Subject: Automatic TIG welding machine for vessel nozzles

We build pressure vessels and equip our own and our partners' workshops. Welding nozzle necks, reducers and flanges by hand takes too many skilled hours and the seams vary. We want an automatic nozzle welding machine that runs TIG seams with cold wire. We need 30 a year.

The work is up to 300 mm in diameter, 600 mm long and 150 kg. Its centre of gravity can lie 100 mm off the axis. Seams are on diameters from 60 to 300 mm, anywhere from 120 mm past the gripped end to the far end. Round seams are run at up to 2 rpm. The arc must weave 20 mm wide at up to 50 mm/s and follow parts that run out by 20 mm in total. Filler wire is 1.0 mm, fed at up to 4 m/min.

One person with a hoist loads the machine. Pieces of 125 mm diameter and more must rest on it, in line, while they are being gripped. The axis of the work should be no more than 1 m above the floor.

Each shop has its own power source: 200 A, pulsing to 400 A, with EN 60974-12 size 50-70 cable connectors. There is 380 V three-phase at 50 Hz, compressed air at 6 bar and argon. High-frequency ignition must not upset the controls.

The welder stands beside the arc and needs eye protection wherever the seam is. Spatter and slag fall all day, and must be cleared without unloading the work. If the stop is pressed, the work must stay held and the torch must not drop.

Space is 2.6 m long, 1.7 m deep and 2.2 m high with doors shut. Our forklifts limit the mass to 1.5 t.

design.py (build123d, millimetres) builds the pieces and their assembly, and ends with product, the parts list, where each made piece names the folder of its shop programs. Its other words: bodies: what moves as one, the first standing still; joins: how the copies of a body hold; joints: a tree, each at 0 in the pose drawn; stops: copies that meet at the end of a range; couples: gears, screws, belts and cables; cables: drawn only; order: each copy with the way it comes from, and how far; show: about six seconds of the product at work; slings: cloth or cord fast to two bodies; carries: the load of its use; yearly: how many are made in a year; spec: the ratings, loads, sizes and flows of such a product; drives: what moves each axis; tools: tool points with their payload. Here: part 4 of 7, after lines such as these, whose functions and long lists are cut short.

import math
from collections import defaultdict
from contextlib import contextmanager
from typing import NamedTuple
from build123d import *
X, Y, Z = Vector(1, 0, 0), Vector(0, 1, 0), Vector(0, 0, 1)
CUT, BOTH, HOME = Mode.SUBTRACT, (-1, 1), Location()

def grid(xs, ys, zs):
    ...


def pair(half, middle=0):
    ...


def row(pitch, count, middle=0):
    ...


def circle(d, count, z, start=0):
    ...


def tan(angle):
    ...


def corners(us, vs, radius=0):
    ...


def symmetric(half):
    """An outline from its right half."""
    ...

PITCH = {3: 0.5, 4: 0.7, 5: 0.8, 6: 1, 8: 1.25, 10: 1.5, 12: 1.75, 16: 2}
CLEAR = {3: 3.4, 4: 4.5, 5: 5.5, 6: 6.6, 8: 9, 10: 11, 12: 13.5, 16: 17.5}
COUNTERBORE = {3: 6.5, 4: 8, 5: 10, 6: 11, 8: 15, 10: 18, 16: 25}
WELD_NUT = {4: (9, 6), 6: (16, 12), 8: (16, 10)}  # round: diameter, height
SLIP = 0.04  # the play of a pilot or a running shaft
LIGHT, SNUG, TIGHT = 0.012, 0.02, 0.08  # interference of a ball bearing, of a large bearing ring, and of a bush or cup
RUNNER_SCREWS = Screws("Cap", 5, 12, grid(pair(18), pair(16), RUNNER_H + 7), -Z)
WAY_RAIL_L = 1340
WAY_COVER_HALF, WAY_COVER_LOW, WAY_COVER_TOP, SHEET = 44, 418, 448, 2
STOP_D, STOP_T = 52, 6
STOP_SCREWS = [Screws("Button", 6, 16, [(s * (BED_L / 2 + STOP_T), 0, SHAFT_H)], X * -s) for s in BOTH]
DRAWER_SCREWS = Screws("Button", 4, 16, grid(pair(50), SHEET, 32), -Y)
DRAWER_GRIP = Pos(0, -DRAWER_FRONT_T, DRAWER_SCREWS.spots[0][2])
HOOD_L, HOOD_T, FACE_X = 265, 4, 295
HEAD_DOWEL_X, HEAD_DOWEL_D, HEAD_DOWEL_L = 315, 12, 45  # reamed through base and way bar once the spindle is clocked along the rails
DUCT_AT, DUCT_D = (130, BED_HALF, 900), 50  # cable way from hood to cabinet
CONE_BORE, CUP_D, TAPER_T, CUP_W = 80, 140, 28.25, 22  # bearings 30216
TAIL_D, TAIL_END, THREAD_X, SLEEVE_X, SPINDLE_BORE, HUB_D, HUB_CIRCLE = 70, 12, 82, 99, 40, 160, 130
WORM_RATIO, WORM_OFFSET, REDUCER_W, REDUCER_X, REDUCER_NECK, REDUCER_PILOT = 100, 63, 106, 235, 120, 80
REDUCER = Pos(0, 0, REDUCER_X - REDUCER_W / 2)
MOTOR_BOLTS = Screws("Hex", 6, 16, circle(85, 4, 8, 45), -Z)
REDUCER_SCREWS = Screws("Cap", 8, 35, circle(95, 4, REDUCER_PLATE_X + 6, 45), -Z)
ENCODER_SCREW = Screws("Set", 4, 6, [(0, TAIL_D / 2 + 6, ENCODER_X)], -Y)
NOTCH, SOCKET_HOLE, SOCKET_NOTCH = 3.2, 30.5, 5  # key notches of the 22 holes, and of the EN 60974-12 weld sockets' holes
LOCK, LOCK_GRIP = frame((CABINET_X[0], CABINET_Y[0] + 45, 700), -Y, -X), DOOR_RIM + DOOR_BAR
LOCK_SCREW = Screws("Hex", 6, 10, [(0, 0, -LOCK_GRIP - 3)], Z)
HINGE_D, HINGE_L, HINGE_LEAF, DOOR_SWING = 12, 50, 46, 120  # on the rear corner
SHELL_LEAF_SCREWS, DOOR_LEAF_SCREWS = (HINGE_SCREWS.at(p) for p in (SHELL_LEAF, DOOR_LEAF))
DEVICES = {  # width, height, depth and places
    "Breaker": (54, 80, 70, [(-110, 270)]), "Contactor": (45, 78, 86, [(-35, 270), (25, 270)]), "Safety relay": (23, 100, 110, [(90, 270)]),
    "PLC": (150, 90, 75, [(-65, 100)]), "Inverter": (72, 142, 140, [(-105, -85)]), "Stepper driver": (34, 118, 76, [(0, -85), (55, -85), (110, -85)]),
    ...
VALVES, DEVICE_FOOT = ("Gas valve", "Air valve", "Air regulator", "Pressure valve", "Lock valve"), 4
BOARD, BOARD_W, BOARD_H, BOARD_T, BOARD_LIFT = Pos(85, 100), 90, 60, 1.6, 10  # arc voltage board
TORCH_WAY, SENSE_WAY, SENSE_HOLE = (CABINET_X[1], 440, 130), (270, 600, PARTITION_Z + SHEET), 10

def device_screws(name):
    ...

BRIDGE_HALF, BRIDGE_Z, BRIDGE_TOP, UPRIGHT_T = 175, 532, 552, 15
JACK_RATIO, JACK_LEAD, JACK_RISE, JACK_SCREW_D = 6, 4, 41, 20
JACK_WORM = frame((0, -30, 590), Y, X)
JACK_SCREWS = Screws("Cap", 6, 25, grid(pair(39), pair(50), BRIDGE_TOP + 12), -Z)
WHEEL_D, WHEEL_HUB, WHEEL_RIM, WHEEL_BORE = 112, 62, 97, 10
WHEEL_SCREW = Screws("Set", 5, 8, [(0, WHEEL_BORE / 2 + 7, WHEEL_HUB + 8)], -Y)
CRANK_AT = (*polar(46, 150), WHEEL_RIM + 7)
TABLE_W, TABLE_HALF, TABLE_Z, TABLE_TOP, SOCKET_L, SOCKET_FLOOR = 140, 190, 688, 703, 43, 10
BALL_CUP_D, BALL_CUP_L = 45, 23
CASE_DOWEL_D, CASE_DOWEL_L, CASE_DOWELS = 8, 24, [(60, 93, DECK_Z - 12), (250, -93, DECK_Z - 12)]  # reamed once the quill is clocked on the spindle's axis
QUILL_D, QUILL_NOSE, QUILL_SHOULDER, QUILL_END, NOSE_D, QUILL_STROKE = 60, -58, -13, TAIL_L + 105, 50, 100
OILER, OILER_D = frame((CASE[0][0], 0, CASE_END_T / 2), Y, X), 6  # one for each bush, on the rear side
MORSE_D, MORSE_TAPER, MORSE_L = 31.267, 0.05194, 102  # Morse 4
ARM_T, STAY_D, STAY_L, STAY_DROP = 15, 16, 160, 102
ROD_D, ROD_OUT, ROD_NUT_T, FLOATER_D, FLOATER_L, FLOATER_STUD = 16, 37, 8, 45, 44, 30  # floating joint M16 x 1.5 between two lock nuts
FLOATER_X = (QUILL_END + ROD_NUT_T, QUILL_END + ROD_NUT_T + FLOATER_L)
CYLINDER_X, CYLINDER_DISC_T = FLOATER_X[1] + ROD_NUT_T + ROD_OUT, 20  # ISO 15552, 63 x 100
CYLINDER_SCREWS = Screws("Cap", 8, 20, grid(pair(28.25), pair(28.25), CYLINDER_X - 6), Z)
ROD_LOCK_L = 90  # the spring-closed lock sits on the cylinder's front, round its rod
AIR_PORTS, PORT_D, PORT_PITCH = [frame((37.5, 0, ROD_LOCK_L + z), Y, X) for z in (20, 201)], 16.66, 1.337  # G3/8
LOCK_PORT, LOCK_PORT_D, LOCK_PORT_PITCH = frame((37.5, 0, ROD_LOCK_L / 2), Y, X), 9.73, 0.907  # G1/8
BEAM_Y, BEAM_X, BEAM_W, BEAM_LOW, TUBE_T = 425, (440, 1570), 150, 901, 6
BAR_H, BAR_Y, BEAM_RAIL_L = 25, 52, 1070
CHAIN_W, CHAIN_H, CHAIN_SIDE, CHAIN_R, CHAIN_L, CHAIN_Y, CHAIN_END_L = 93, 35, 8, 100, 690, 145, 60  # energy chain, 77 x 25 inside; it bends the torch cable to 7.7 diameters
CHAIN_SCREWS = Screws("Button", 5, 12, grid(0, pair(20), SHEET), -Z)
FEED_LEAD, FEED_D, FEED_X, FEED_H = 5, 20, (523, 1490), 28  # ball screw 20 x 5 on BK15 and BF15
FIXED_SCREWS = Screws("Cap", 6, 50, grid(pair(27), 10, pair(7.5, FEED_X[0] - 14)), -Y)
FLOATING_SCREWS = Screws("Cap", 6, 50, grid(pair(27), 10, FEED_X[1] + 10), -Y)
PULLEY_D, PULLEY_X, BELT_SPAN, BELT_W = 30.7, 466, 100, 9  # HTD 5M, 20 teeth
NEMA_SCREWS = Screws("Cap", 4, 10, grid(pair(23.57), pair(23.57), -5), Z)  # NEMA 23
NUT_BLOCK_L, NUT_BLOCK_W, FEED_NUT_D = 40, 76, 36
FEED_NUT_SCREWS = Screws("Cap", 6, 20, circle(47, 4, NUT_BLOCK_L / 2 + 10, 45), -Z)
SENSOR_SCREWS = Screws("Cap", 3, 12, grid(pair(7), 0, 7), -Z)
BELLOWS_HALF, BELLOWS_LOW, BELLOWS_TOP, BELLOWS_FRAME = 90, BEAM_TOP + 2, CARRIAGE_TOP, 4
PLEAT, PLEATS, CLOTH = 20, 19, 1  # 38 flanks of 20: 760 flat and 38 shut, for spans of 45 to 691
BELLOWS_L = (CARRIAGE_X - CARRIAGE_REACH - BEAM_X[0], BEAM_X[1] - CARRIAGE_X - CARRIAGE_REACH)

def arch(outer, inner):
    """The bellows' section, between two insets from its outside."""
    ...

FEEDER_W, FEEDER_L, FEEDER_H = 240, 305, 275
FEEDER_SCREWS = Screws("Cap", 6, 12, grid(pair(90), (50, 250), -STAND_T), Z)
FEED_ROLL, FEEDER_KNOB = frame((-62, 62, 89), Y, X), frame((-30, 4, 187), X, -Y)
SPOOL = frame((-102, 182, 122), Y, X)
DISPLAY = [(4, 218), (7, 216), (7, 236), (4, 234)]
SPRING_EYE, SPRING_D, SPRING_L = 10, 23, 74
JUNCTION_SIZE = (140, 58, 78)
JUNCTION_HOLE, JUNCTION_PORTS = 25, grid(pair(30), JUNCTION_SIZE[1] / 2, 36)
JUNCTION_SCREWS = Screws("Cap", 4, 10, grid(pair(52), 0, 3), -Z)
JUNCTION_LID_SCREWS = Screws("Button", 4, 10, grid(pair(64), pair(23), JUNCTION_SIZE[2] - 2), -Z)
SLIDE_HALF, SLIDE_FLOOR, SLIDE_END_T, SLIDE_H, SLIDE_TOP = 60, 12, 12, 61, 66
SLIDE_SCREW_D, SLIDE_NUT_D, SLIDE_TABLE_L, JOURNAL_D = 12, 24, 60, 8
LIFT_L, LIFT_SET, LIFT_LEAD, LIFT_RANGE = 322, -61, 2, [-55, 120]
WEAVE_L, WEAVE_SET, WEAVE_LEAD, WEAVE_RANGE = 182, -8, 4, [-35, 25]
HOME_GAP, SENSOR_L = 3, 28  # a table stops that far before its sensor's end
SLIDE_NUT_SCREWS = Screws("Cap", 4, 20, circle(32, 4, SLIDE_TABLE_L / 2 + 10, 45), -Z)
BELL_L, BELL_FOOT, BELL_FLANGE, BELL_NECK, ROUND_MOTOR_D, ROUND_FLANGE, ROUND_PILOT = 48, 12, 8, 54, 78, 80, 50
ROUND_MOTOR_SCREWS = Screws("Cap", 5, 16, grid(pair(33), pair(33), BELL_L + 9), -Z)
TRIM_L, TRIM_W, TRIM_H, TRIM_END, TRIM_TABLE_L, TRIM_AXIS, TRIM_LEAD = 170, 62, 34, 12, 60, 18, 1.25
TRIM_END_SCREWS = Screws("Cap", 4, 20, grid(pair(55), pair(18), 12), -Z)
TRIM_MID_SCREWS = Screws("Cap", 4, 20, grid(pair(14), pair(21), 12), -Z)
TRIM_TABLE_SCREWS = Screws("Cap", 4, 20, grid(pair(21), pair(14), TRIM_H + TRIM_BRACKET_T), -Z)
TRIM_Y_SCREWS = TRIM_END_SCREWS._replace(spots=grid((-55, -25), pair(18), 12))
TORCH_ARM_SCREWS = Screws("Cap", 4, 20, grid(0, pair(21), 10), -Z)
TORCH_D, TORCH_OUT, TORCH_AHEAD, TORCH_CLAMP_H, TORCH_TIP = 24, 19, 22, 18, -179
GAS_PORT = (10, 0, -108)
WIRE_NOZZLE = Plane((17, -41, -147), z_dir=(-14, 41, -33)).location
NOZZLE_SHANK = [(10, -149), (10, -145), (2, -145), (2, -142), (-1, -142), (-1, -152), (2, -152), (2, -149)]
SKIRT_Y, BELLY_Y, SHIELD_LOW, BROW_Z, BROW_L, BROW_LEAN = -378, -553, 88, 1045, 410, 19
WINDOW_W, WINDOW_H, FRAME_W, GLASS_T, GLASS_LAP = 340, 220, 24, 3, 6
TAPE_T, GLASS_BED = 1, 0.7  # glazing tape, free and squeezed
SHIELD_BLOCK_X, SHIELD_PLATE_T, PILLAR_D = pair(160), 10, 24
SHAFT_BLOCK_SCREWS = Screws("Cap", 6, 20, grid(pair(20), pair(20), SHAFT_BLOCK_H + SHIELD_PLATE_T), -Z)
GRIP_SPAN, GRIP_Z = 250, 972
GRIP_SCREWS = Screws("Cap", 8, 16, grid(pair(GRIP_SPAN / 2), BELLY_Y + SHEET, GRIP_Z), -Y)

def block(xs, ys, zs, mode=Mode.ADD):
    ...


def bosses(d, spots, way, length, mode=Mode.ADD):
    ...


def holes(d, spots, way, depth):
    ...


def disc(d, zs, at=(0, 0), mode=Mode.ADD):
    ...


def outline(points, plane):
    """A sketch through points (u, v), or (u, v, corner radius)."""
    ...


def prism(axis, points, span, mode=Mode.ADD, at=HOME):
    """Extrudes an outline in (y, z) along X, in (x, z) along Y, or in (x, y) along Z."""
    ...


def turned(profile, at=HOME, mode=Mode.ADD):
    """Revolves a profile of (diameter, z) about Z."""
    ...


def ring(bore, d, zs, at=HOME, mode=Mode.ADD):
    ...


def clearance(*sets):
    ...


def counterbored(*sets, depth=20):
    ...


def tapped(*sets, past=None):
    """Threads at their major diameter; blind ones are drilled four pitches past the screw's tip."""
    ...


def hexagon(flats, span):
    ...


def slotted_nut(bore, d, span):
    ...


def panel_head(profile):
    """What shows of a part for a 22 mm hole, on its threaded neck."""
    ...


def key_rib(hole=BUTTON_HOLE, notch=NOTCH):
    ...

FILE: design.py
def gland(grip):
    panel_head([(30, 0), (30, 18), (20, 26), (0, 26)])
    disc(grip, (-14, 26), mode=CUT)


def make_mains_gland():
    with BuildPart() as piece:
        gland(10)
    return piece.part


def make_hose_gland():
    with BuildPart() as piece:
        gland(6)
    return piece.part


def weld_socket():
    """EN 60974-12, size 50-70, with an M10 stud for the lugs."""
    turned([(0, -44), (10, -44), (10, -24), (30, -24), (30, 0), (44, 0), (42, 22), (13, 22), (13, -12), (0, -12)])
    key_rib(SOCKET_HOLE, SOCKET_NOTCH)


def make_return_socket():
    with BuildPart() as piece:
        weld_socket()
    return piece.part


def make_torch_socket():
    with BuildPart() as piece:
        weld_socket()
    return piece.part


def make_socket_nut():
    with BuildPart() as piece:
        disc(46, (-6, 0))
        hexagon(36, (-16, -6))
        disc(30, (-16, 0), mode=CUT)
    return piece.part


def grommet(hole, wall, bore, lip):
    turned([(bore, -wall - lip), (hole + 2 * lip, -wall - lip), (hole + 2 * lip, -wall), (hole, -wall), (hole, 0), (hole + 2 * lip, 0), (hole + 2 * lip, lip), (bore, lip)])


def make_sensor_grommet():
    with BuildPart() as piece:
        grommet(8, TUBE_T, 5, 1)
    return piece.part


def make_grommet():
    with BuildPart() as piece:
        grommet(DUCT_D, SHEET, 44, 3)
    return piece.part


def make_hood_grommet():
    with BuildPart() as piece:
        grommet(DUCT_D, HOOD_T, 44, 3)
    return piece.part


def make_partition_grommet():
    with BuildPart() as piece:
        grommet(SENSE_HOLE, SHEET, 6, 2)
    return piece.part


def make_beam_grommet():
    with BuildPart() as piece:
        grommet(20, TUBE_T, 16, 1.5)
    return piece.part


def make_junction_grommet():
    with BuildPart() as piece:
        grommet(JUNCTION_HOLE, 3, 19, 2)
    return piece.part


def make_remote_socket():
    with BuildPart() as piece:
        panel_head([(28, 0), (28, 3), (22, 3), (22, 14), (18, 14), (18, 3), (0, 3)])
        key_rib()
    return piece.part


def make_contact_block():
    with BuildPart() as piece:
        block(pair(15), pair(20), (-46, -14))
        ring(22, 29, (-14, 0))
    return piece.part


def make_ring_nut():
    with BuildPart() as piece:
        ring(22, 29, (-7, 0))
    return piece.part


def make_shell_leaf():
    with BuildPart() as piece:
        prism(Z, [(0, 0), (HINGE_D / 2 + 0.5, -HINGE_D / 2), (HINGE_LEAF, -HINGE_D / 2), (HINGE_LEAF, 0)], pair(HINGE_L / 2))
        disc(HINGE_D, pair(HINGE_L / 2))
        disc(HINGE_D + 0.4, pair(10.05), mode=CUT)
        disc(6, pair(HINGE_L / 2))
        clearance(SHELL_LEAF_SCREWS)
    return piece.part


def make_door_leaf():
    with BuildPart() as piece:
        prism(Z, [(0, 0), (HINGE_D / 2, -HINGE_D / 2 - 0.5), (HINGE_D / 2, -HINGE_LEAF), (0, -HINGE_LEAF)], pair(HINGE_L / 2))
        for s in BOTH:
            holes(HINGE_D + 0.4, [(0, 0, 10 * s)], Z * s, HINGE_L)
        disc(HINGE_D, pair(10))
        prism(Z, corners((0, HINGE_D), (0, 4)), pair(10), at=Rot(0, 0, DOOR_SWING))  # heel, which ends the swing
        disc(6.06, pair(HINGE_L), mode=CUT)
        clearance(DOOR_LEAF_SCREWS)
    return piece.part


def make_lock_housing():
    with BuildPart() as piece:
        panel_head([(28, 0), (28, 3), (0, 3)])
        key_rib()
        disc(14.06, pair(20), mode=CUT)
    return piece.part


def make_lock_knob():
    with BuildPart() as piece:
        turned([(0, -LOCK_GRIP), (18, -LOCK_GRIP), (18, -14.05), (14, -14.05), (14, 3.05), (24, 3.05), (24, 6), (0, 6)])
        prism(Z, corners(pair(25), pair(4), 3), (5, 20))
        block(pair(4), pair(4), (-LOCK_GRIP - 2.5, -LOCK_GRIP))
        tapped(LOCK_SCREW, past=1)
    return piece.part


def make_lock_cam():
    with BuildPart() as piece:
        prism(Z, corners((-10, 40), pair(9), 6), (-LOCK_GRIP - 3, -LOCK_GRIP))
        block(pair(4.05), pair(4.05), pair(5, -LOCK_GRIP), CUT)
        for s in BOTH:  # lead-in ramps
            prism(X, [(s * 4, -LOCK_GRIP), (s * 10, -LOCK_GRIP), (s * 10, -LOCK_GRIP - 2)], (20, 41), CUT)
    return piece.part


def device(name):
    width, height, depth, _ = DEVICES[name]
    half = height / 2
    prism(X, symmetric([(half + 13, 0), (half + 13, DEVICE_FOOT), (half, DEVICE_FOOT), (half, 0.7 * depth), (half - 12, 0.7 * depth), (half - 12, depth)]), pair(width / 2))
    clearance(device_screws(name))


def make_breaker():
    with BuildPart() as piece:
        device("Breaker")
    return piece.part


def make_contactor():
    with BuildPart() as piece:
        device("Contactor")
    return piece.part


def make_safety_relay():
    with BuildPart() as piece:
        device("Safety relay")
    return piece.part


def make_plc():
    with BuildPart() as piece:
        device("PLC")
    return piece.part


def make_inverter():
    with BuildPart() as piece:
        device("Inverter")
    return piece.part


def make_stepper_driver():
    with BuildPart() as piece:
        device("Stepper driver")
    return piece.part


def make_power_supply():
    with BuildPart() as piece:
        device("Power supply")
    return piece.part


def make_terminal_row():
    with BuildPart() as piece:
        device("Terminal row")
    return piece.part


def make_gas_valve():
    with BuildPart() as piece:
        device("Gas valve")
    return piece.part


def make_air_valve():
    with BuildPart() as piece:
        device("Air valve")
    return piece.part


def make_air_regulator():
    with BuildPart() as piece:
        device("Air regulator")
    return piece.part


def make_pressure_valve():
    with BuildPart() as piece:
        device("Pressure valve")
    return piece.part


def make_lock_valve():
    with BuildPart() as piece:
        device("Lock valve")
    return piece.part


def make_sense_filter():
    with BuildPart() as piece:
        device("Sense filter")
    return piece.part


# ---------------------------------------------------------------- bought pieces: supports and tailstock
def make_jack_housing():
    with BuildPart() as piece:
        worm_z = JACK_WORM.position.Z
        prism(Z, corners(pair(48), pair(58), 8), (BRIDGE_TOP, BRIDGE_TOP + 12))
        turned([(0, BRIDGE_TOP), (76, BRIDGE_TOP), (76, 626), (82, 626), (82, 638), (44, 641), (0, 641)])
        turned([(0, -46), (26, -46), (26, -32), (50, -32, 3), (50, 32, 3), (26, 32), (26, 46), (0, 46)], JACK_WORM)
        prism(Y, symmetric([(47, BRIDGE_TOP + 12), (35, worm_z + 26)]), pair(3))  # ribs
        prism(X, symmetric([(56, BRIDGE_TOP + 12), (35, worm_z + 26)]), pair(3))
        for s in BOTH:  # screws of the worm's bearing covers
            bosses(7, [(JACK_WORM * Pos(p)).position for p in circle(35, 4, 30 * s, 45)], X * s, 6)
        disc(JACK_SCREW_D + 0.2, (BRIDGE_TOP, 650), mode=CUT)
        disc(44.1, pair(12.05, worm_z), mode=CUT)
        ring(0, WHEEL_BORE + 0.1, pair(50), JACK_WORM, CUT)
        ring(0, 16.4, pair(20.05), JACK_WORM, CUT)
        clearance(JACK_SCREWS)
    return piece.part


def make_jack_wheel():
    with BuildPart() as piece:
        ring(JACK_SCREW_D + 0.1, 44, pair(12, JACK_WORM.position.Z))
    return piece.part


def make_jack_worm():
    with BuildPart() as piece:
        disc(WHEEL_BORE, (-80, WHEEL_HUB + 18))
        disc(15, pair(20))
        block(pair(5), (WHEEL_BORE / 2 - 1, 6), (WHEEL_HUB, WHEEL_HUB + 18), CUT)  # flat for the set screw
    return piece.part


def make_jack_screw():
    with BuildPart() as piece:
        disc(JACK_SCREW_D, (TABLE_Z - 240, TABLE_Z))
        disc(JACK_SCREW_D + 6, (BRIDGE_TOP - JACK_RISE - 6, BRIDGE_TOP - JACK_RISE))  # stop collar
        disc(8, (TABLE_Z - 25, TABLE_Z), mode=CUT)
    return piece.part


def make_shaft_cap():
    with BuildPart() as piece:
        turned([(0, -84), (20, -84, 2), (20, -48), (WHEEL_BORE - TIGHT, -48), (WHEEL_BORE - TIGHT, -80), (0, -80)])
    return piece.part


def make_handwheel():
    with BuildPart() as piece:
        turned([(0, WHEEL_HUB), (24, WHEEL_HUB), (24, WHEEL_HUB + 15), (WHEEL_D - 14, WHEEL_RIM - 4), (WHEEL_D - 14, WHEEL_RIM + 2), (24, WHEEL_HUB + 23), (0, WHEEL_HUB + 23)])
        holes(32, circle(62, 3, WHEEL_HUB, 90), Z, 50)
        turned(corners((WHEEL_D - 22, WHEEL_D), pair(7, WHEEL_RIM), 4))
        bosses(15, [CRANK_AT], -Z, 14)
        holes(6, [CRANK_AT], -Z, 10)
        disc(WHEEL_BORE + SLIP, (WHEEL_HUB, WHEEL_HUB + 18), mode=CUT)
        tapped(WHEEL_SCREW, past=1)
    return piece.part


def make_crank_handle():
    with BuildPart() as piece:
        turned([(0, -8), (6, -8), (6, 0), (11, 0), (10, 10), (14, 45), (12, 62, 3), (0, 62)])
    return piece.part


def make_ball_unit():
    with BuildPart() as piece:
        turned([(0, -BALL_CUP_L + 1), (BALL_CUP_D, -BALL_CUP_L + 1, 3), (BALL_CUP_D, 0), (72, 0), (72, 4), (48, 5), (38, 8), (0, 8)])
        with Locations((0, 0, -1)):
            Sphere(15)
    return piece.part


def make_quill_nut():
    with BuildPart() as piece:
        slotted_nut(NOSE_D, 76, (QUILL_NOSE + 2, QUILL_SHOULDER - ARM_T))
    return piece.part


def make_live_centre():
    with BuildPart() as piece:
        back = QUILL_NOSE - 4
        turned([(0, QUILL_NOSE + MORSE_L), (MORSE_D - MORSE_TAPER * MORSE_L, QUILL_NOSE + MORSE_L), (MORSE_D, QUILL_NOSE), (MORSE_D, back), (60, back), (68, back - 4),
                (68, back - 74), (64, back - 76), (30.1, back - 76), (30.1, back - 20), (0, back - 20)])
        for z in (back - 28, back - 50):
            ring(64, 70, pair(3, z), mode=CUT)
    return piece.part


def make_centre_point():
    with BuildPart() as piece:
        back = QUILL_NOSE - 80.1
        turned([(0, back + 56), (30, back + 56), (30, back), (45, back), (45, back - 27), (0, back - 27 - 22.5 / tan(30))])
    return piece.part


def make_air_cylinder():
    with BuildPart() as piece:
        low, high = ROD_LOCK_L + 40.5, ROD_LOCK_L + 180.5
        for span in ((0, ROD_LOCK_L - 1), (ROD_LOCK_L, low), (high, high + 40.5)):  # rod lock and both caps
            prism(Z, corners(pair(37.5), pair(37.5), 7.5), span)
        prism(Z, corners(pair(36), pair(36), 9), (low, high))
        disc(45, (-27, high + 44.5))
        disc(63, (low, high), mode=CUT)
        disc(20.2, (-27, low + 0.5), mode=CUT)
        holes(PORT_D, [p.position for p in AIR_PORTS], -X, 10)
        holes(LOCK_PORT_D, [LOCK_PORT.position], -X, 8)
        tapped(CYLINDER_SCREWS.at(Pos(0, 0, -CYLINDER_X)), past=2)
    return piece.part


def make_air_fitting():
    with BuildPart() as piece:
        hexagon(20, (0, 7))
        turned([(0, -8), (PORT_D, -8), (PORT_D, 0), (12, 0), (12, 14), (0, 14)])
        disc(4, (-8, 0), mode=CUT)
        disc(6, (0, 14), mode=CUT)
    return piece.part


def make_lock_fitting():
    with BuildPart() as piece:
        hexagon(14, (0, 7))
        turned([(0, -6), (LOCK_PORT_D, -6), (LOCK_PORT_D, 0), (12, 0), (12, 14), (0, 14)])
        disc(4, (-6, 0), mode=CUT)
        disc(6, (0, 14), mode=CUT)
    return piece.part


def make_piston_rod():
    with BuildPart() as piece:
        front, back = ROD_LOCK_L + 140.6, ROD_LOCK_L + 180.4
        turned([(0, -69), (14, -69), (ROD_D, -68), (ROD_D, -ROD_OUT), (20, -ROD_OUT), (20, front), (62.8, front), (62.8, back), (0, back)])
    return piece.part


def make_floating_joint():
    with BuildPart() as piece:
        front, back = FLOATER_X  # its ball and socket are drawn as one
        turned([(0, front - FLOATER_STUD), (ROD_D, front - FLOATER_STUD), (ROD_D, front), (22, front), (22, front + 4), (FLOATER_D, front + 4, 3), (FLOATER_D, back - 14, 3), (0, back - 14)])
        hexagon(27, (back - 14, back))
        disc(ROD_D, (back - 26, back), mode=CUT)
    return piece.part


def make_rod_nut():
    with BuildPart() as piece:
        hexagon(24, (0, ROD_NUT_T))
        disc(ROD_D, (0, ROD_NUT_T), mode=CUT)
    return piece.part


def make_ball_oiler():
    with BuildPart() as piece:
        shank = OILER_D + 0.04  # a drive fit
        turned([(0, -7), (OILER_D - 0.6, -7), (shank, -6), (shank, 0), (3, 0), (3, -0.8), (0, -0.3)])
    return piece.part


# ---------------------------------------------------------------- bought pieces: carriage drive
def make_feed_screw():
    with BuildPart() as piece:
        start, end = FEED_X
        turned([(0, PULLEY_X), (12, PULLEY_X), (12, start - 38), (15, start - 38), (15, start), (FEED_D, start), (FEED_D, end), (15 + LIGHT, end), (15 + LIGHT, end + 16), (0, end + 16)])
        block(pair(6), (5.5, 7), (PULLEY_X, PULLEY_X + 19), CUT)  # flat for the pulley
    return piece.part


def flanged_nut(bore, d, length, flange, flats, screws):
    seat = screws.spots[0][2] - 10
    disc(flange, (seat, seat + 10))
    block(pair(flange), pair(flats / 2), (seat, seat + 10), Mode.INTERSECT)
    disc(d - SLIP, (seat + 10 - length, seat))
    disc(bore + 0.1, (seat - length, seat + 10), mode=CUT)
    holes(CLEAR[screws.d], screws.spots, -Z, 10)


def make_feed_nut():
    with BuildPart() as piece:
        flanged_nut(FEED_D, FEED_NUT_D, 51, 58, 44, FEED_NUT_SCREWS)
    return piece.part


def screw_support(span, screws):
    prism(Z, symmetric([(35, -FEED_H), (35, 10), (20, 10), (20, 20)]), span)
    disc(22.1, span, mode=CUT)
    clearance(screws)


def make_fixed_support():
    with BuildPart() as piece:
        screw_support((FEED_X[0] - 27.5, FEED_X[0] - 0.5), FIXED_SCREWS)
        disc(28.1, pair(9.05, FEED_X[0] - 14), mode=CUT)
    return piece.part


def make_fixed_support_rings():
    with BuildPart() as piece:
        ring(15, 22, (FEED_X[0] - 28, FEED_X[0]))
        ring(15, 28, pair(9, FEED_X[0] - 14))
    return piece.part


def make_floating_support():
    with BuildPart() as piece:
        screw_support((FEED_X[1] + 0.5, FEED_X[1] + 20), FLOATING_SCREWS)
    return piece.part


def make_floating_support_ring():
    with BuildPart() as piece:
        ring(15, 22, (FEED_X[1], FEED_X[1] + 12))
    return piece.part


def make_feed_lock_nut():
    with BuildPart() as piece:
        slotted_nut(15, 28, (FEED_X[0] - 36, FEED_X[0] - 28))
    return piece.part


def pulley(bore):
    turned([(0, 0), (36, 0), (36, 1), (PULLEY_D, 1), (PULLEY_D, 11), (36, 11), (36, 12), (24, 12), (24, 19), (0, 19)])
    disc(bore + SLIP, (0, 19), mode=CUT)
    holes(4, [(0, 0, 15.5)], Y, 13)


def make_screw_pulley():
    with BuildPart() as piece:
        pulley(12)
    return piece.part


def make_motor_pulley():
    with BuildPart() as piece:
        pulley(8)
    return piece.part


def make_feed_belt():
    with BuildPart() as piece:
        with BuildSketch(Plane.XY.offset(1.5)), Locations((0, -BELT_SPAN / 2)):
            SlotCenterToCenter(BELT_SPAN, PULLEY_D + 3.4, rotation=90)
            SlotCenterToCenter(BELT_SPAN, PULLEY_D, rotation=90, mode=CUT)
        extrude(amount=BELT_W)
    return piece.part


def make_feed_motor():
    with BuildPart() as piece:
        prism(Z, corners(pair(28.2), pair(28.2), 4), (-76, 0))
        holes(11, NEMA_SCREWS.spots, -Z, 71)
        holes(5.1, NEMA_SCREWS.spots, Z, 5)
        disc(38.1, (0, 1.6))
        disc(8.1, (-60.1, 2), mode=CUT)
    return piece.part


def make_feed_motor_shaft():
    with BuildPart() as piece:
        disc(8, (-60, 21))
        block(pair(4), (-5, -3.5), (5, 21), CUT)
    return piece.part


def make_limit_sensor():
    with BuildPart() as piece:
        block(pair(SENSOR_L / 2), pair(7), (0, 7))
        clearance(SENSOR_SCREWS)
    return piece.part


def make_end_buffer():
    with BuildPart() as piece:
        prism(Y, symmetric([(15, 0), (15, 10), (11, 10), (11, 7)]), pair(7))
        clearance(SENSOR_SCREWS)
    return piece.part


def bellows(length):
    step = (length - 2 * BELLOWS_FRAME) / (2 * PLEATS)
    deep = math.sqrt(PLEAT ** 2 - step ** 2)
    loft([outline(arch(0, CLOTH) if k % 2 else arch(deep, deep + CLOTH), Plane.YZ.offset(BELLOWS_FRAME + k * step)) for k in range(2 * PLEATS + 1)], ruled=True)


def make_left_bellows():
    with BuildPart() as piece:
        bellows(BELLOWS_L[0])
    return piece.part


def make_right_bellows():
    with BuildPart() as piece:
        bellows(BELLOWS_L[1])
    return piece.part


def chain_end():
    """The links between the two ends are drawn with the cables"""
    prism(X, symmetric([(CHAIN_W / 2, 0), (CHAIN_W / 2, CHAIN_H), (CHAIN_W / 2 - CHAIN_SIDE, CHAIN_H), (CHAIN_W / 2 - CHAIN_SIDE, SHEET)]), pair(CHAIN_END_L / 2))
    clearance(CHAIN_SCREWS)


def make_energy_chain():
    with BuildPart() as piece:
        chain_end()
    return piece.part


def make_chain_moving_end():
    with BuildPart() as piece:
        chain_end()
    return piece.part


# ---------------------------------------------------------------- bought pieces: slides, torch and feeder
def slide_screw(length):
    """Its shoulder lies on the bell's foot."""
    far, seat = -length - SLIDE_END_T - 2, JOURNAL_D + LIGHT / 2
    turned([(0, far - 9), (seat, far - 9), (seat, far), (SLIDE_SCREW_D, far), (SLIDE_SCREW_D, 0), (JOURNAL_D, 0), (JOURNAL_D, 20.5), (6.35, 20.5), (6.35, 30), (0, 30)])


def make_lift_screw():
    with BuildPart() as piece:
        slide_screw(LIFT_L)
    return piece.part


def make_lift_nut():
    with BuildPart() as piece:
        flanged_nut(SLIDE_SCREW_D, SLIDE_NUT_D, 40, 40, 30, SLIDE_NUT_SCREWS)
    return piece.part


def make_weave_screw():
    with BuildPart() as piece:
        slide_screw(WEAVE_L)
    return piece.part


def make_weave_nut():
    with BuildPart() as piece:
        flanged_nut(SLIDE_SCREW_D, SLIDE_NUT_D, 40, 40, 30, SLIDE_NUT_SCREWS)
    return piece.part


def make_coupling():
    with BuildPart() as piece:
        turned([(6.35, 21), (20, 21), (20, 45), (8, 45), (8, 30.5), (6.35, 30.5)])
    return piece.part


def make_slide_motor():
    with BuildPart() as piece:
        ring(50.2, ROUND_MOTOR_D, (BELL_L + 20, BELL_L + 88))
        for z in (32, 62):
            ring(ROUND_MOTOR_D - 1, ROUND_MOTOR_D + 2, pair(2, BELL_L + z))
    return piece.part


def make_slide_motor_flange():
    with BuildPart() as piece:
        prism(Z, corners(pair(ROUND_FLANGE / 2), pair(ROUND_FLANGE / 2), 6), (BELL_L, BELL_L + 9))
        disc(ROUND_MOTOR_D, (BELL_L + 9, BELL_L + 20))
        disc(ROUND_PILOT - SLIP, (BELL_L - 2, BELL_L))
        disc(8.1, (0, BELL_L + 20), mode=CUT)
        clearance(ROUND_MOTOR_SCREWS)
    return piece.part


def make_slide_motor_cap():
    with BuildPart() as piece:
        turned([(0, BELL_L + 88), (ROUND_MOTOR_D, BELL_L + 88), (ROUND_MOTOR_D, BELL_L + 97, 2), (0, BELL_L + 97)])
    return piece.part


def make_slide_motor_rotor():
    with BuildPart() as piece:
        disc(8, (31, BELL_L + 30))
        disc(50, (BELL_L + 20.1, BELL_L + 87.9))
    return piece.part


def make_trim_body():
    with BuildPart() as piece:
        inner = TRIM_L / 2 - TRIM_END
        prism(Y, symmetric([(TRIM_L / 2, 0), (TRIM_L / 2, 28), (inner, 28), (inner, 12)]), pair(TRIM_W / 2))
        prism(X, symmetric([(25.5, 12), (28, 20), (7, 20), (7, 12.5)]), pair(inner))  # dovetail
        holes(8.1, [(-inner - 6, 0, TRIM_AXIS)], X, TRIM_L)
        counterbored(TRIM_END_SCREWS, TRIM_MID_SCREWS, TRIM_Y_SCREWS)
    return piece.part


def make_trim_table():
    with BuildPart() as piece:
        prism(X, symmetric([(6.5, 13), (6.5, 20.05), (28.07, 20.05), (25.7, 12.5), (TRIM_W / 2, 12.5), (TRIM_W / 2, TRIM_H)]), pair(TRIM_TABLE_L / 2))
        holes(8.1, [(-TRIM_L / 2, 0, TRIM_AXIS)], X, TRIM_L)
        holes(COUNTERBORE[4], TRIM_MID_SCREWS.spots, Z, TRIM_H)
        tapped(TRIM_TABLE_SCREWS, TORCH_ARM_SCREWS.at(Pos(0, 0, TRIM_H)), past=1)
    return piece.part


def make_trim_knob():
    with BuildPart() as piece:
        end = TRIM_L / 2
        disc(50, (end + 18, end + 31))
        holes(20, circle(57, 5, end), Z, 40)
        disc(22, (end + 0.1, end + 18))
        disc(8, (TRIM_END - end - 5.9, end + 1))
    return piece.part


def make_torch():
    with BuildPart() as piece:
        turned([(0, -134), (12, -134), (20, -112), (20, -50), (TORCH_D, -50), (TORCH_D, 66), (18, 78), (0, 78)])
        disc(7, (-134, GAS_PORT[2] + 4), mode=CUT)  # gas way and collet
        disc(3.2, (-134, -70), mode=CUT)
        holes(5, [GAS_PORT], -X, GAS_PORT[0])
        for z in (*row(7, 5, -30), *row(7, 5, 32)):
            ring(TORCH_D - 2, TORCH_D + 1, pair(1.2, z), mode=CUT)
    return piece.part


def make_gas_cup():
    with BuildPart() as piece:
        turned([(7, -172), (9, -172), (11, -164), (11, -134), (7, -134)])
    return piece.part


def make_electrode():
    with BuildPart() as piece:
        turned([(0, TORCH_TIP), (3.2, TORCH_TIP + 5), (3.2, -70), (0, -70)])
    return piece.part


def make_wire_guide():
    with BuildPart() as piece:
        block((-30, 22), (-24, 15), (-89, -66))
        disc(20, (-90, -60), mode=CUT)
        block((-30, 0), pair(0.75), (-90, -60), CUT)
        block((-18, 10), (-48, -24), (-89, -68))
        block((-12, 12), (-48, -24), (-114, -84))
        disc(15, (-68, -49), (0, -38))  # height knob
        holes(5, [(-12, -48, -73), (0, -48, -73), (-7, -48, -94), (-7, -48, -108)], Y, 2)  # screw sockets
        block((-4, 10), (-46, -36), (-158, -114))
        prism(Y, NOZZLE_SHANK, (-44, -38), CUT)
        bosses(6, [(12, -36, -97)], X, 14)
        bosses(17, [(26, -36, -97)], X, 22)
    return piece.part


def make_wire_nozzle():
    with BuildPart() as piece:
        bosses(14, [(10, -41, -147)], X, 14)
        turned([(0, -14), (8, -14), (8, 24), (3, 44), (0, 44)], WIRE_NOZZLE)
        block((-4, 10), (-46, -36), (-158, -114), CUT)
        prism(Y, NOZZLE_SHANK, (-44, -38))
    return piece.part

def make_feeder_case():
    with BuildPart() as piece:
        half = FEEDER_W / 2
        prism(Y, corners(pair(half), (0, FEEDER_H), 16), (0, FEEDER_L))
        fillet(piece.edges().group_by(Axis.Y)[0], 8)
        block(pair(95), (0, 8), (152, 246), CUT)  # panel recess
        block(pair(98), (4, 8), (149, 249), CUT)
        prism(Y, corners((-96, 20), (48, 138), 8), (0, 10), CUT)
        turned([(0, -10), (46, -10), (44, 16), (22, 70), (0, 70)], Plane((-62, 6, 104), z_dir=(0, -10, 4)).location)  # conduit boot
        block((-half, -half + 4), (36, FEEDER_L - 16), (18, 226), CUT)
        block((-half + 2, -half + 4), (140, 180), (14, 230), CUT)
        block((-half, -40), (42, FEEDER_L - 22), (22, 222), CUT)  # spool bay
        turned([(0, -8), (64, -8), (64, 0), (50, 0), (50, 55), (64, 55), (64, 62), (0, 62)], SPOOL)  # braked hub with its nut
        bosses(30, [(-40, 62, 119.5)], -X, 28)  # pressure roll
        ring(0, 10.1, (0, 50.1), FEED_ROLL, CUT)
        holes(10, grid(pair(70), 0, (26, 258)), Y, 6)
        tapped(FEEDER_SCREWS, past=1)
    return piece.part


def make_feeder_door():
    with BuildPart() as piece:
        block((-FEEDER_W / 2 - 4, -FEEDER_W / 2 + 4), (36, FEEDER_L - 16), (18, 226))
        block((-FEEDER_W / 2 + 2, -FEEDER_W / 2 + 4), (140, 180), (14, 230))  # latch tongues
        for y in (110, 240):
            block((-FEEDER_W / 2 - 10, -FEEDER_W / 2), pair(16, y), (205, 240))  # hinges
    return piece.part


def make_feeder_panel():
    with BuildPart() as piece:
        block(pair(98), (4, 8), (149, 249))
        prism(X, DISPLAY, (-22, 30), CUT)
        for x, z in ((-58, 227), (-58, 208), (62, 227), (62, 208)):
            prism(Y, corners(pair(9, x), pair(6, z), 3), (3, 4))  # keys
        turned([(0, -4), (12, -4), (12, -2), (6, -2), (6, 0), (0, 0)], FEEDER_KNOB, CUT)
    return piece.part


def make_feeder_display():
    with BuildPart() as piece:
        prism(X, DISPLAY, (-22, 30))
    return piece.part


def make_feeder_knob():
    with BuildPart() as piece:
        turned([(0, -4), (12, -4), (12, -2), (6, -2), (6, 0), (30, 0), (26, 18, 2), (0, 18)], FEEDER_KNOB)
    return piece.part


def make_wire_spool():
    with BuildPart() as piece:
        turned([(50, 0), (196, 0), (196, 3), (180, 3), (180, 52), (196, 52), (196, 55), (50, 55)], SPOOL)
    return piece.part


def make_feed_roll():
    with BuildPart() as piece:
        turned([(0, -6), (30, -6), (30, -0.6), (29, 0), (30, 0.6), (30, 6), (10, 6), (10, 50), (0, 50)])  # groove for 1.0 wire
    return piece.part


def make_junction_box():
    with BuildPart() as piece:
        length, width, height = JUNCTION_SIZE
        prism(Z, corners(pair(length / 2), pair(width / 2), 3), (0, height - 4))
        block(pair(length / 2 - 11), pair(width / 2 - 3), (3, height), CUT)
        holes(JUNCTION_HOLE, JUNCTION_PORTS, -Y, 3)
        clearance(JUNCTION_SCREWS)
        tapped(JUNCTION_LID_SCREWS, past=1)
    return piece.part


def make_junction_lid():
    with BuildPart() as piece:
        length, width, height = JUNCTION_SIZE
        prism(Z, corners(pair(length / 2), pair(width / 2), 3), (height - 4, height))
        counterbored(JUNCTION_LID_SCREWS)
    return piece.part


def make_hanger_spring():
    with BuildPart() as piece:
        coils = [(SPRING_D - 1.6 * (k % 2 == 0), -SPRING_EYE - SPRING_L * k / 40) for k in range(41)]  # closed coils as one solid
        turned([(0, -SPRING_EYE), *coils, (0, -SPRING_EYE - SPRING_L)])
        with Locations(Pos(0, 0, -2 * SPRING_EYE - SPRING_L) * Rot(0, 90, 0)):
            Torus(SPRING_EYE, 1.25)
        with BuildSketch(Plane((0, 0, -SPRING_EYE), z_dir=Y)) as section:
            Circle(1.25)
        revolve(section.sketch, Axis((0, 0, 0), -X), 235)
    return piece.part


# ---------------------------------------------------------------- bought pieces: handles and glass
def bow(span, reach, d, radius):
    with BuildLine() as path:
        FilletPolyline((-span / 2, 0), (-span / 2, -reach), (span / 2, -reach), (span / 2, 0), radius=radius)
    with BuildSketch(Plane((-span / 2, 0, 0), z_dir=Y)) as section:
        Circle(d / 2)
    sweep(section.sketch, path.wire())


def make_drawer_handle():
    with BuildPart() as piece:
        bow(100, 36, 8, 12)
        bosses(17, grid(pair(50), 0, 0), -Y, 4)
        tapped(DRAWER_SCREWS.at(DRAWER_GRIP.inverse()), past=1)
    return piece.part


def make_shield_handle():
    with BuildPart() as piece:
        bow(GRIP_SPAN, 48, 26, 22)
        tapped(GRIP_SCREWS.at(Pos(0, -BELLY_Y, -GRIP_Z)), past=1)
    return piece.part


def make_filter_glass():
    with BuildPart() as piece:
        block(pair(WINDOW_W / 2 - FRAME_W + GLASS_LAP), pair(WINDOW_H / 2 - FRAME_W + GLASS_LAP), (GLASS_BED, GLASS_BED + GLASS_T))
    return piece.part


def make_glazing_tape():
    with BuildPart() as piece:
        for lap, mode in ((GLASS_LAP, Mode.ADD), (0, CUT)):
            block(pair(WINDOW_W / 2 - FRAME_W + lap), pair(WINDOW_H / 2 - FRAME_W + lap), (0, TAPE_T), mode)
    return piece.part


# ---------------------------------------------------------------- list of pieces
STEEL, THIN, C45, ALLOY, FREE, STAINLESS = "mild steel S235", "steel DC01", "steel C45", "alloy steel 42CrMo4", "free-cutting steel 11SMnPb30", "stainless steel 304"
AL, AL_SHEET = "aluminium 6061-T6", "aluminium 5052-H32"
BLUE, WHITE, CREAM, GREY, DARK = "#1a2c8a paint", "#e2e0da paint", "#d0cfc2 paint", "#b4b3ba paint", "#262425 paint"
BLACK, BRIGHT, GROUND, ZINC, ANODISED, PLASTIC = "blackened steel", "bright steel", "ground steel", "zinc steel", "anodised aluminium", "black plastic"
STANDARDS = {"Cap": ("ISO4762", BLACK), "Button": ("ISO7380", ZINC), "Sunk": ("ISO10642", ZINC), "Set": ("ISO4026", BLACK), "Hex": ("ISO4017", ZINC)}
WAY_GUIDE, BEAM_GUIDE, LIFT_GUIDE, WEAVE_GUIDE = (f"profile rail and carriage 20, standard, {length} long, 17.8 kN" for length in (WAY_RAIL_L, BEAM_RAIL_L, LIFT_L - 4, WEAVE_L - 4))
SHIELD_GUIDE = "supported shaft SBR25 x 1800 with two open linear ball bush blocks"
TAPER_BEARING = "spindle bearing 30216 with tapered rollers, bore 80, outside 140"
WORM_REDUCER = "worm gear reducer size 63, 100:1, hollow shaft 25, input IEC 71 B14"
AC_MOTOR = "vector-duty three-phase motor 0.25 kW, 1370 rpm, 400 V, frame 71, face B14, with 2048-line encoder and 24 V forced fan"
BRUSH_GEAR = "insulated sprung brush holder with copper-graphite brush 25 x 32, 200 A"
CHUCK = "three-jaw scroll chuck K11-315, front mounted, with a second set of reversed jaws to grip up to 300"
HMI = "touch panel 10.2 inch, 24 V 6 W"
DOOR_HINGE, DOOR_LOCK = "screw-on corner hinge 50, stops at 120 degrees", "quarter-turn lock with keyed wing knob, sprung stops at 0 and 90 degrees, grip 35"
JACK = "worm gearbox jack 6:1 with self-locking lead screw Tr20 x 4, 5 kN"
CENTRE = "live centre, Morse 4, 60 degrees"
CYLINDER = "double-acting pneumatic cylinder, bore 63, stroke 100, 1560 N at 5 bar, with spring-closed rod lock, 2000 N, opened by 3 bar"
FEED_SCREW = "ball screw and nut 20 x 5, thread 967 long, 15.2 kN"
FIXED_UNIT, FLOATING_UNIT = "fixed bearing support BK15, angular contact pair", "floating bearing support BF15"
BELLOWS = f"pleated way bellows 180 x 67, {PLEATS} pleats of {PLEAT}, 40 to 700 long"
NEMA_MOTOR = "two-phase stepper motor 57HS76, D shaft 8, 1.9 N m, 3 A"
LIFT_SCREW, WEAVE_SCREW = "self-locking lead screw Tr12 x 2 with flanged nut, thread 336 long", "ball screw and nut 12 x 4, thread 196 long, 8.8 kN"
ROUND_MOTOR = "round-frame stepper motor 78 x 97, 2 N m, 3 A"
TRIM = "hand dovetail slide 170 x 62 with self-locking lead screw and star knob"
TIG_TORCH = "straight air-cooled machine TIG torch, 200 A, pulses to 400 A"
GUIDE_UNIT = "cold wire guide 1.0 with fine adjuster and torch clamp"
FEEDER_UNIT = "cold wire feeder with gear motor 24 V 40 W, 0 to 4 m/min, and 5 kg spool"
JUNCTION_UNIT = "die-cast junction box 140 x 58 x 78 with terminals"


def thread(d, start, end, male=False, pitch=None, at=(0, 0)):
    return {"male": male, "d": d, "pitch": pitch or PITCH[d], "from": [*at, start], "to": [*at, end]}


def taps(screws, grip, past=1):
    """The tapped holes of a bought unit, for screws that pass through a grip first."""
    return [{"male": False, "d": screws.d, "pitch": PITCH[screws.d], "from": Vector(s) + screws.way * grip, "to": Vector(s) + screws.way * (screws.length + past)} for s in screws.spots]


def made(folder, material, finish):
    return {"folder": folder, "material": material, "finish": finish}


def bought(name, finish, material=None, grams=None, threads=None):
    return {key: value for key, value in dict(bought=name, finish=finish, material=material, grams=grams, threads=threads).items() if value}


NECK = [thread(22, 0, -14, True, 1)]
SOCKET_NECK = [thread(30, 0, -24, True, 1.5)]
PORT_THREADS = [{"male": False, "d": PORT_D, "pitch": PORT_PITCH, "from": p.position, "to": p.position - X * 10} for p in AIR_PORTS]
PORT_THREADS += [{"male": False, "d": LOCK_PORT_D, "pitch": LOCK_PORT_PITCH, "from": LOCK_PORT.position, "to": LOCK_PORT.position - X * 8}]
PIECES = {
    "Bed front": made("bed_front", STEEL, BLUE),
    "Bed back": made("bed_back", STEEL, BLUE),
    "Bed end": made("bed_end", STEEL, BLUE),
    "Bed rib": made("bed_rib", STEEL, BLUE),
    "Way bar": made("way_bar", STEEL, BLUE),
    "Index rack": made("index_rack", STEEL, BLUE),
    "Bed sole": made("bed_sole", STEEL, BLUE),
    "Foot plate": made("foot_plate", STEEL, BLUE),
    "Foot cheek": made("foot_cheek", STEEL, BLUE),
    "Middle foot plate": made("middle_foot_plate", STEEL, BLUE),
    "Middle foot cheek": made("middle_foot_cheek", STEEL, BLUE),
    "Foot web": made("foot_web", STEEL, BLUE),
    "Drawer runner": made("drawer_runner", STEEL, BLUE),
    "Slag chute": made("slag_chute", THIN, BLUE),
    "Drawer tray": made("drawer_tray", THIN, WHITE),
    "Drawer front": made("drawer_front", STEEL, WHITE),
    "Clamp strip": made("clamp_strip", STAINLESS, BRIGHT),
    "Rail cover": made("rail_cover", THIN, WHITE),
    "Stop disc": made("stop_disc", STEEL, BLACK),
    "Way cover": made("way_cover", THIN, WHITE),
    "Cover block": made("cover_block", STEEL, BLACK),
    "Headstock base": made("headstock_base", STEEL, WHITE),
    "Face plate": made("face_plate", STEEL, WHITE),
    "Headstock gusset": made("headstock_gusset", STEEL, WHITE),
    "Hood": made("hood", STEEL, WHITE),
    "Stalk pad": made("stalk_pad", STEEL, WHITE),
    "End frame": made("end_frame", STEEL, WHITE),
    "End cover": made("end_cover", THIN, WHITE),
    "Guard face": made("guard_face", THIN, WHITE),
    "Guard band": made("guard_band", THIN, WHITE),
    "Guard lug": made("guard_lug", STEEL, WHITE),
    "Guard hatch": made("guard_hatch", THIN, WHITE),
    "Bearing cartridge": made("bearing_cartridge", C45, BLACK),
    "Bearing cap": made("bearing_cap", C45, BLACK),
    "Front cap": made("front_cap", C45, BLACK),
    "Spindle": made("spindle", C45, BRIGHT),
    "Seal sleeve": made("seal_sleeve", C45, BRIGHT),
    "Spindle gear": made("spindle_gear", C45, BRIGHT),
    "Pinion shaft": made("pinion_shaft", ALLOY, BRIGHT),
    "Pinion washer": made("pinion_washer", STEEL, BLACK),
    "Pinion spacer": made("pinion_spacer", FREE, BLACK),
    "Reducer adapter": made("reducer_adapter", C45, BLACK),
    "Reducer plate": made("reducer_plate", STEEL, BLACK),
    "Chuck flange": made("chuck_flange", C45, BLACK),
    "Slip ring": made("slip_ring", "copper", "copper"),
    "Brush plate": made("brush_plate", STEEL, ZINC),
    "Stalk foot": made("stalk_foot", STEEL, CREAM),
    "Stalk": made("stalk", STEEL, CREAM),
    "Stalk head": made("stalk_head", STEEL, CREAM),
    "Control box": made("control_box", THIN, CREAM),
    "Box floor plate": made("box_floor_plate", STEEL, CREAM),
    "Terminal pad": made("terminal_pad", STEEL, CREAM),
    "Control bezel": made("control_bezel", STEEL, CREAM),
    "Control panel": made("control_panel", AL_SHEET, DARK),
    "Cabinet shell": made("cabinet_shell", THIN, WHITE),
    "Cabinet lid": made("cabinet_lid", THIN, WHITE),
    "Cabinet partition": made("cabinet_partition", THIN, WHITE),
    "Door bar": made("door_bar", STEEL, ZINC),
    "Hinge pad": made("hinge_pad", STEEL, WHITE),
    "Cabinet leg": made("cabinet_leg", STEEL, WHITE),
    "Cabinet door": made("cabinet_door", THIN, WHITE),
    "Switchgear rail": made("switchgear_rail", STEEL, WHITE),
    "Switchgear plate": made("switchgear_plate", STEEL, ZINC),
    "Arc voltage board": made("arc_voltage_board", "FR4", "green plastic"),
    "Carrier": made("carrier", AL, DARK),
    "Clamp plate": made("clamp_plate", ALLOY, BLACK),
    "Saddle": made("saddle", STEEL, WHITE),
    "Saddle upright": made("saddle_upright", STEEL, WHITE),
    "Saddle bridge": made("saddle_bridge", STEEL, WHITE),
    "Guide post": made("guide_post", "hardened shaft steel", "chrome"),
    "Post socket": made("post_socket", FREE, BLACK),
    "Support table": made("support_table", STEEL, BLACK),
    "Vee foot": made("vee_foot", STEEL, BLACK),
    "Vee head": made("vee_head", STEEL, BLACK),
    "Tailstock base": made("tailstock_base", STEEL, WHITE),
    "Index pin": made("index_pin", C45, BLACK),
    "Tailstock wall": made("tailstock_wall", STEEL, WHITE),
    "Tailstock side": made("tailstock_side", STEEL, WHITE),
    "Tailstock deck": made("tailstock_deck", STEEL, WHITE),
    "Tailstock gusset": made("tailstock_gusset", STEEL, WHITE),
    "Quill case shim": made("quill_case_shim", STAINLESS, BRIGHT),
    "Quill case floor": made("quill_case_floor", STEEL, WHITE),
    "Quill case front": made("quill_case_front", STEEL, WHITE),
    "Quill case back": made("quill_case_back", STEEL, WHITE),
    "Quill case hood": made("quill_case_hood", STEEL, WHITE),
    "Quill bush": made("quill_bush", "cast iron", BRIGHT),
    "Quill": made("quill", ALLOY, "chrome"),
    "Quill arm": made("quill_arm", STEEL, BLACK),
    "Stay rod": made("stay_rod", "hardened shaft steel", "chrome"),
    "Stay guide": made("stay_guide", "cast iron", BLACK),
    "Cylinder tube": made("cylinder_tube", STEEL, BLACK),
    "Cylinder disc": made("cylinder_disc", STEEL, BLACK),
    "Post foot": made("post_foot", STEEL, BLUE),
    "Post strut": made("post_strut", STEEL, BLUE),
    "Post": made("post", STEEL, BLUE),
    "Post cap": made("post_cap", STEEL, BLUE),
    "Beam pad": made("beam_pad", STEEL, BLUE),
    "Beam": made("beam", STEEL, BLUE),
    "Rail bar": made("rail_bar", STEEL, BLUE),
    "Seat pad": made("seat_pad", STEEL, BLUE),
    "Beam end lug": made("beam_end_lug", STEEL, BLUE),
    "Beam end": made("beam_end", STEEL, BLACK),
    "Feed motor bracket": made("feed_motor_bracket", STEEL, ZINC),
    "Nut block": made("nut_block", AL, ANODISED),
    "Carriage plate": made("carriage_plate", STEEL, BLACK),
    "Carriage apron": made("carriage_apron", STEEL, BLACK),
    "Cable arm": made("cable_arm", STEEL, BLACK),
    "Carriage end": made("carriage_end", STEEL, BLACK),
    "Bellows frame": made("bellows_frame", STEEL, BLACK),
    "Cable tray": made("cable_tray", THIN, BLUE),
    "Valve box": made("valve_box", THIN, GREY),
    "Valve plate": made("valve_plate", STEEL, GREY),
    "Valve box lid": made("valve_box_lid", THIN, GREY),
    "Riser base": made("riser_base", STEEL, BLACK),
    "Riser": made("riser", STEEL, WHITE),
    "Mast pad": made("mast_pad", STEEL, WHITE),
    "Riser front": made("riser_front", STEEL, WHITE),
    "Feeder column": made("feeder_column", STEEL, WHITE),
    "Feeder cheek": made("feeder_cheek", STEEL, WHITE),
    "Feeder stand": made("feeder_stand", STEEL, WHITE),
    "Mast": made("mast", STEEL, BLACK),
    "Mast foot": made("mast_foot", STEEL, BLACK),
    "Mast rib": made("mast_rib", STEEL, BLACK),
    "Cable hanger": made("cable_hanger", STAINLESS, BRIGHT),
    "Lift base": made("lift_base", AL, ANODISED),
    "Weave base": made("weave_base", AL, ANODISED),
    "Lift cover": made("lift_cover", AL_SHEET, DARK),
    "Weave cover": made("weave_cover", AL_SHEET, DARK),
    "Slide motor end": made("slide_motor_end", AL, ANODISED),
    "Slide idle end": made("slide_idle_end", AL, "#d98f8f anodised aluminium"),
    "Idle bearing cover": made("idle_bearing_cover", THIN, BLACK),
    "Slide table": made("slide_table", AL, ANODISED),
    "Motor bell": made("motor_bell", AL, ANODISED),
    "Trim plate": made("trim_plate", AL, ANODISED),
    "Trim bracket": made("trim_bracket", AL, ANODISED),
    "Torch arm": made("torch_arm", AL, ANODISED),
    "Torch clamp": made("torch_clamp", AL, "#2b2422 anodised aluminium"),
    "Torch sleeve": made("torch_sleeve", "phenolic laminate", "#2b2422 plastic"),
    "Shield skin": made("shield_skin", THIN, WHITE),
    "Shield cheek": made("shield_cheek", THIN, WHITE),
    "Shield plate": made("shield_plate", STEEL, WHITE),
    "Shield pillar": made("shield_pillar", STEEL, WHITE),
    "Window rail": made("window_rail", "aluminium 6063-T6", ANODISED),
    "Window stile": made("window_stile", "aluminium 6063-T6", ANODISED),
    "Washer M10": bought("ISO7089 M10", BLACK),
    "Washer M12": bought("ISO7089 M12", ZINC),
    "Heavy washer": bought("heavy washer DIN 7349 for M6", ZINC, "steel", 4.5),
    "Spring washer": bought("conical spring washer DIN 6796 for M8, 2.6 free, drawn flat", BLACK, "spring steel", 3),
    "Toothed washer": bought("toothed lock washer for an M6 earth stud", ZINC, "spring steel", 0.5),
    "Earth lug": bought("earth ring lug M6, 6 mm2", "copper", "copper", 2),
    "Weld nut M4": bought("round weld nut M4, 9 x 6", BRIGHT, STEEL, 2.5, [thread(4, 0, WELD_NUT[4][1])]),
    "Weld nut M8": bought("round weld nut M8, 16 x 10", BRIGHT, STEEL, 12, [thread(8, 0, WELD_NUT[8][1])]),
    "Earth nut": bought("round weld nut M6, 16 x 12, for an earth stud", BRIGHT, STEEL, 16, [thread(6, 0, WELD_NUT[6][1])]),
    "Levelling foot": bought("steel levelling foot 50, M12 x 43", ZINC, "steel", 170, [thread(12, 12, 55, True)]),
    "Nut M12": bought("ISO4032 M12", ZINC),
    "Nut M5": bought("ISO4032 M5", ZINC),
    "Journal nut": bought("all-metal self-locking thin nut M8", ZINC, "steel", 4, [thread(JOURNAL_D, 0, 6.5)]),
    "Drive dowel": bought("ISO2338 8x50", BRIGHT),
    "Headstock dowel": bought(f"ISO2338 {HEAD_DOWEL_D}x{HEAD_DOWEL_L}", BRIGHT),
    "Case dowel": bought(f"ISO2338 {CASE_DOWEL_D}x{CASE_DOWEL_L}", BRIGHT),
    "Swivel pin": bought("grooved pin ISO 8740, 5 x 24", BRIGHT, "steel", 3.7),
    "Pinion key": bought("parallel key DIN 6885 A 8 x 7 x 56", BRIGHT, "steel C45", 24),
    "Head key": bought("parallel key DIN 6885 A 12 x 8 x 50", BRIGHT, "steel C45", 36),
    "Board pillar": bought("hexagon standoff M3 x 10, male and female", "brass", "brass", 2, [thread(3, 0, -5, True), thread(3, BOARD_LIFT, 3)]),
    "Way rail": bought(WAY_GUIDE, GROUND, "bearing steel", 2960),
    "Way runner": bought(WAY_GUIDE, GROUND, "bearing steel", 300, taps(RUNNER_SCREWS, 7)),
    "Beam rail": bought(BEAM_GUIDE, GROUND, "bearing steel", 2365),
    "Beam runner": bought(BEAM_GUIDE, GROUND, "bearing steel", 300, taps(RUNNER_SCREWS, 7)),
    "Lift rail": bought(LIFT_GUIDE, GROUND, "bearing steel", 700),
    "Lift runner": bought(LIFT_GUIDE, GROUND, "bearing steel", 300, taps(RUNNER_SCREWS, 7)),
    "Weave rail": bought(WEAVE_GUIDE, GROUND, "bearing steel", 395),
    "Weave runner": bought(WEAVE_GUIDE, GROUND, "bearing steel", 300, taps(RUNNER_SCREWS, 7)),
    "Shield rail": bought(SHIELD_GUIDE, "aluminium", "hardened steel on aluminium", 9700, taps(STOP_SCREWS[0], STOP_T) + taps(STOP_SCREWS[1], STOP_T)),
    "Shield runner": bought(SHIELD_GUIDE, "aluminium", "aluminium", 450, taps(SHAFT_BLOCK_SCREWS, SHIELD_PLATE_T)),
    "Ball bush": bought("linear ball bush 30 x 45 x 64, flanged, 1570 N", GROUND, "bearing steel", 470),
    "Screw bearing inner": bought("BEARING 608", GROUND),
    "Screw bearing outer": bought("BEARING 608", GROUND),
    "Pinion bearing inner": bought("BEARING 6205", GROUND),
    "Pinion bearing outer": bought("BEARING 6205", GROUND),
    "Bearing cup": bought(TAPER_BEARING, GROUND, "bearing steel 100Cr6", 528),
    "Bearing cone": bought(TAPER_BEARING, GROUND, "bearing steel 100Cr6", 1072),
    "Spindle seal": bought("shaft seal 100 x 125 x 12, NBR", "black rubber", "rubber NBR", 70),
    "Spindle nut": bought("self-locking bearing nut M80 x 2", BLACK, "steel", 400, [thread(CONE_BORE, SLEEVE_X - 15, SLEEVE_X, pitch=2)]),
    "Reducer case": bought(WORM_REDUCER, "#7d8fa3 paint", "aluminium", 4200, taps(REDUCER_SCREWS.at(REDUCER.inverse()), REDUCER_SCREWS.spots[0][2] - REDUCER_X)),
    "Reducer wheel": bought(WORM_REDUCER, "bronze", "bronze", 1400),
    "Reducer worm": bought(WORM_REDUCER, GROUND, "steel", 600),
    "Spindle motor": bought(AC_MOTOR, "#7d8fa3 paint", "aluminium", 5750, taps(MOTOR_BOLTS, 8)),
    "Spindle motor shaft": bought(AC_MOTOR, BRIGHT, "steel C45", 1750),
    "Brush holder": bought(BRUSH_GEAR, "brass", "brass", 420),
    "Return brush": bought(BRUSH_GEAR, "#5a3d2e plastic", "copper graphite", 190),
    "Encoder ring": bought("magnetic encoder ring 70 x 90 x 12, 56 poles of 5 mm and index", BRIGHT, "stainless steel", 220, taps(ENCODER_SCREW, 0, 0)),
    "Encoder head": bought("magnetic encoder read head on bracket, for 5 mm poles, gap 0.1 to 2, 200 counts a pole, 24 V, A B Z", PLASTIC, "aluminium", 150),
    "Chuck body": bought(CHUCK, GROUND, "steel", 36000),
    "Chuck scroll": bought(CHUCK, BLACK, "steel", 3200),
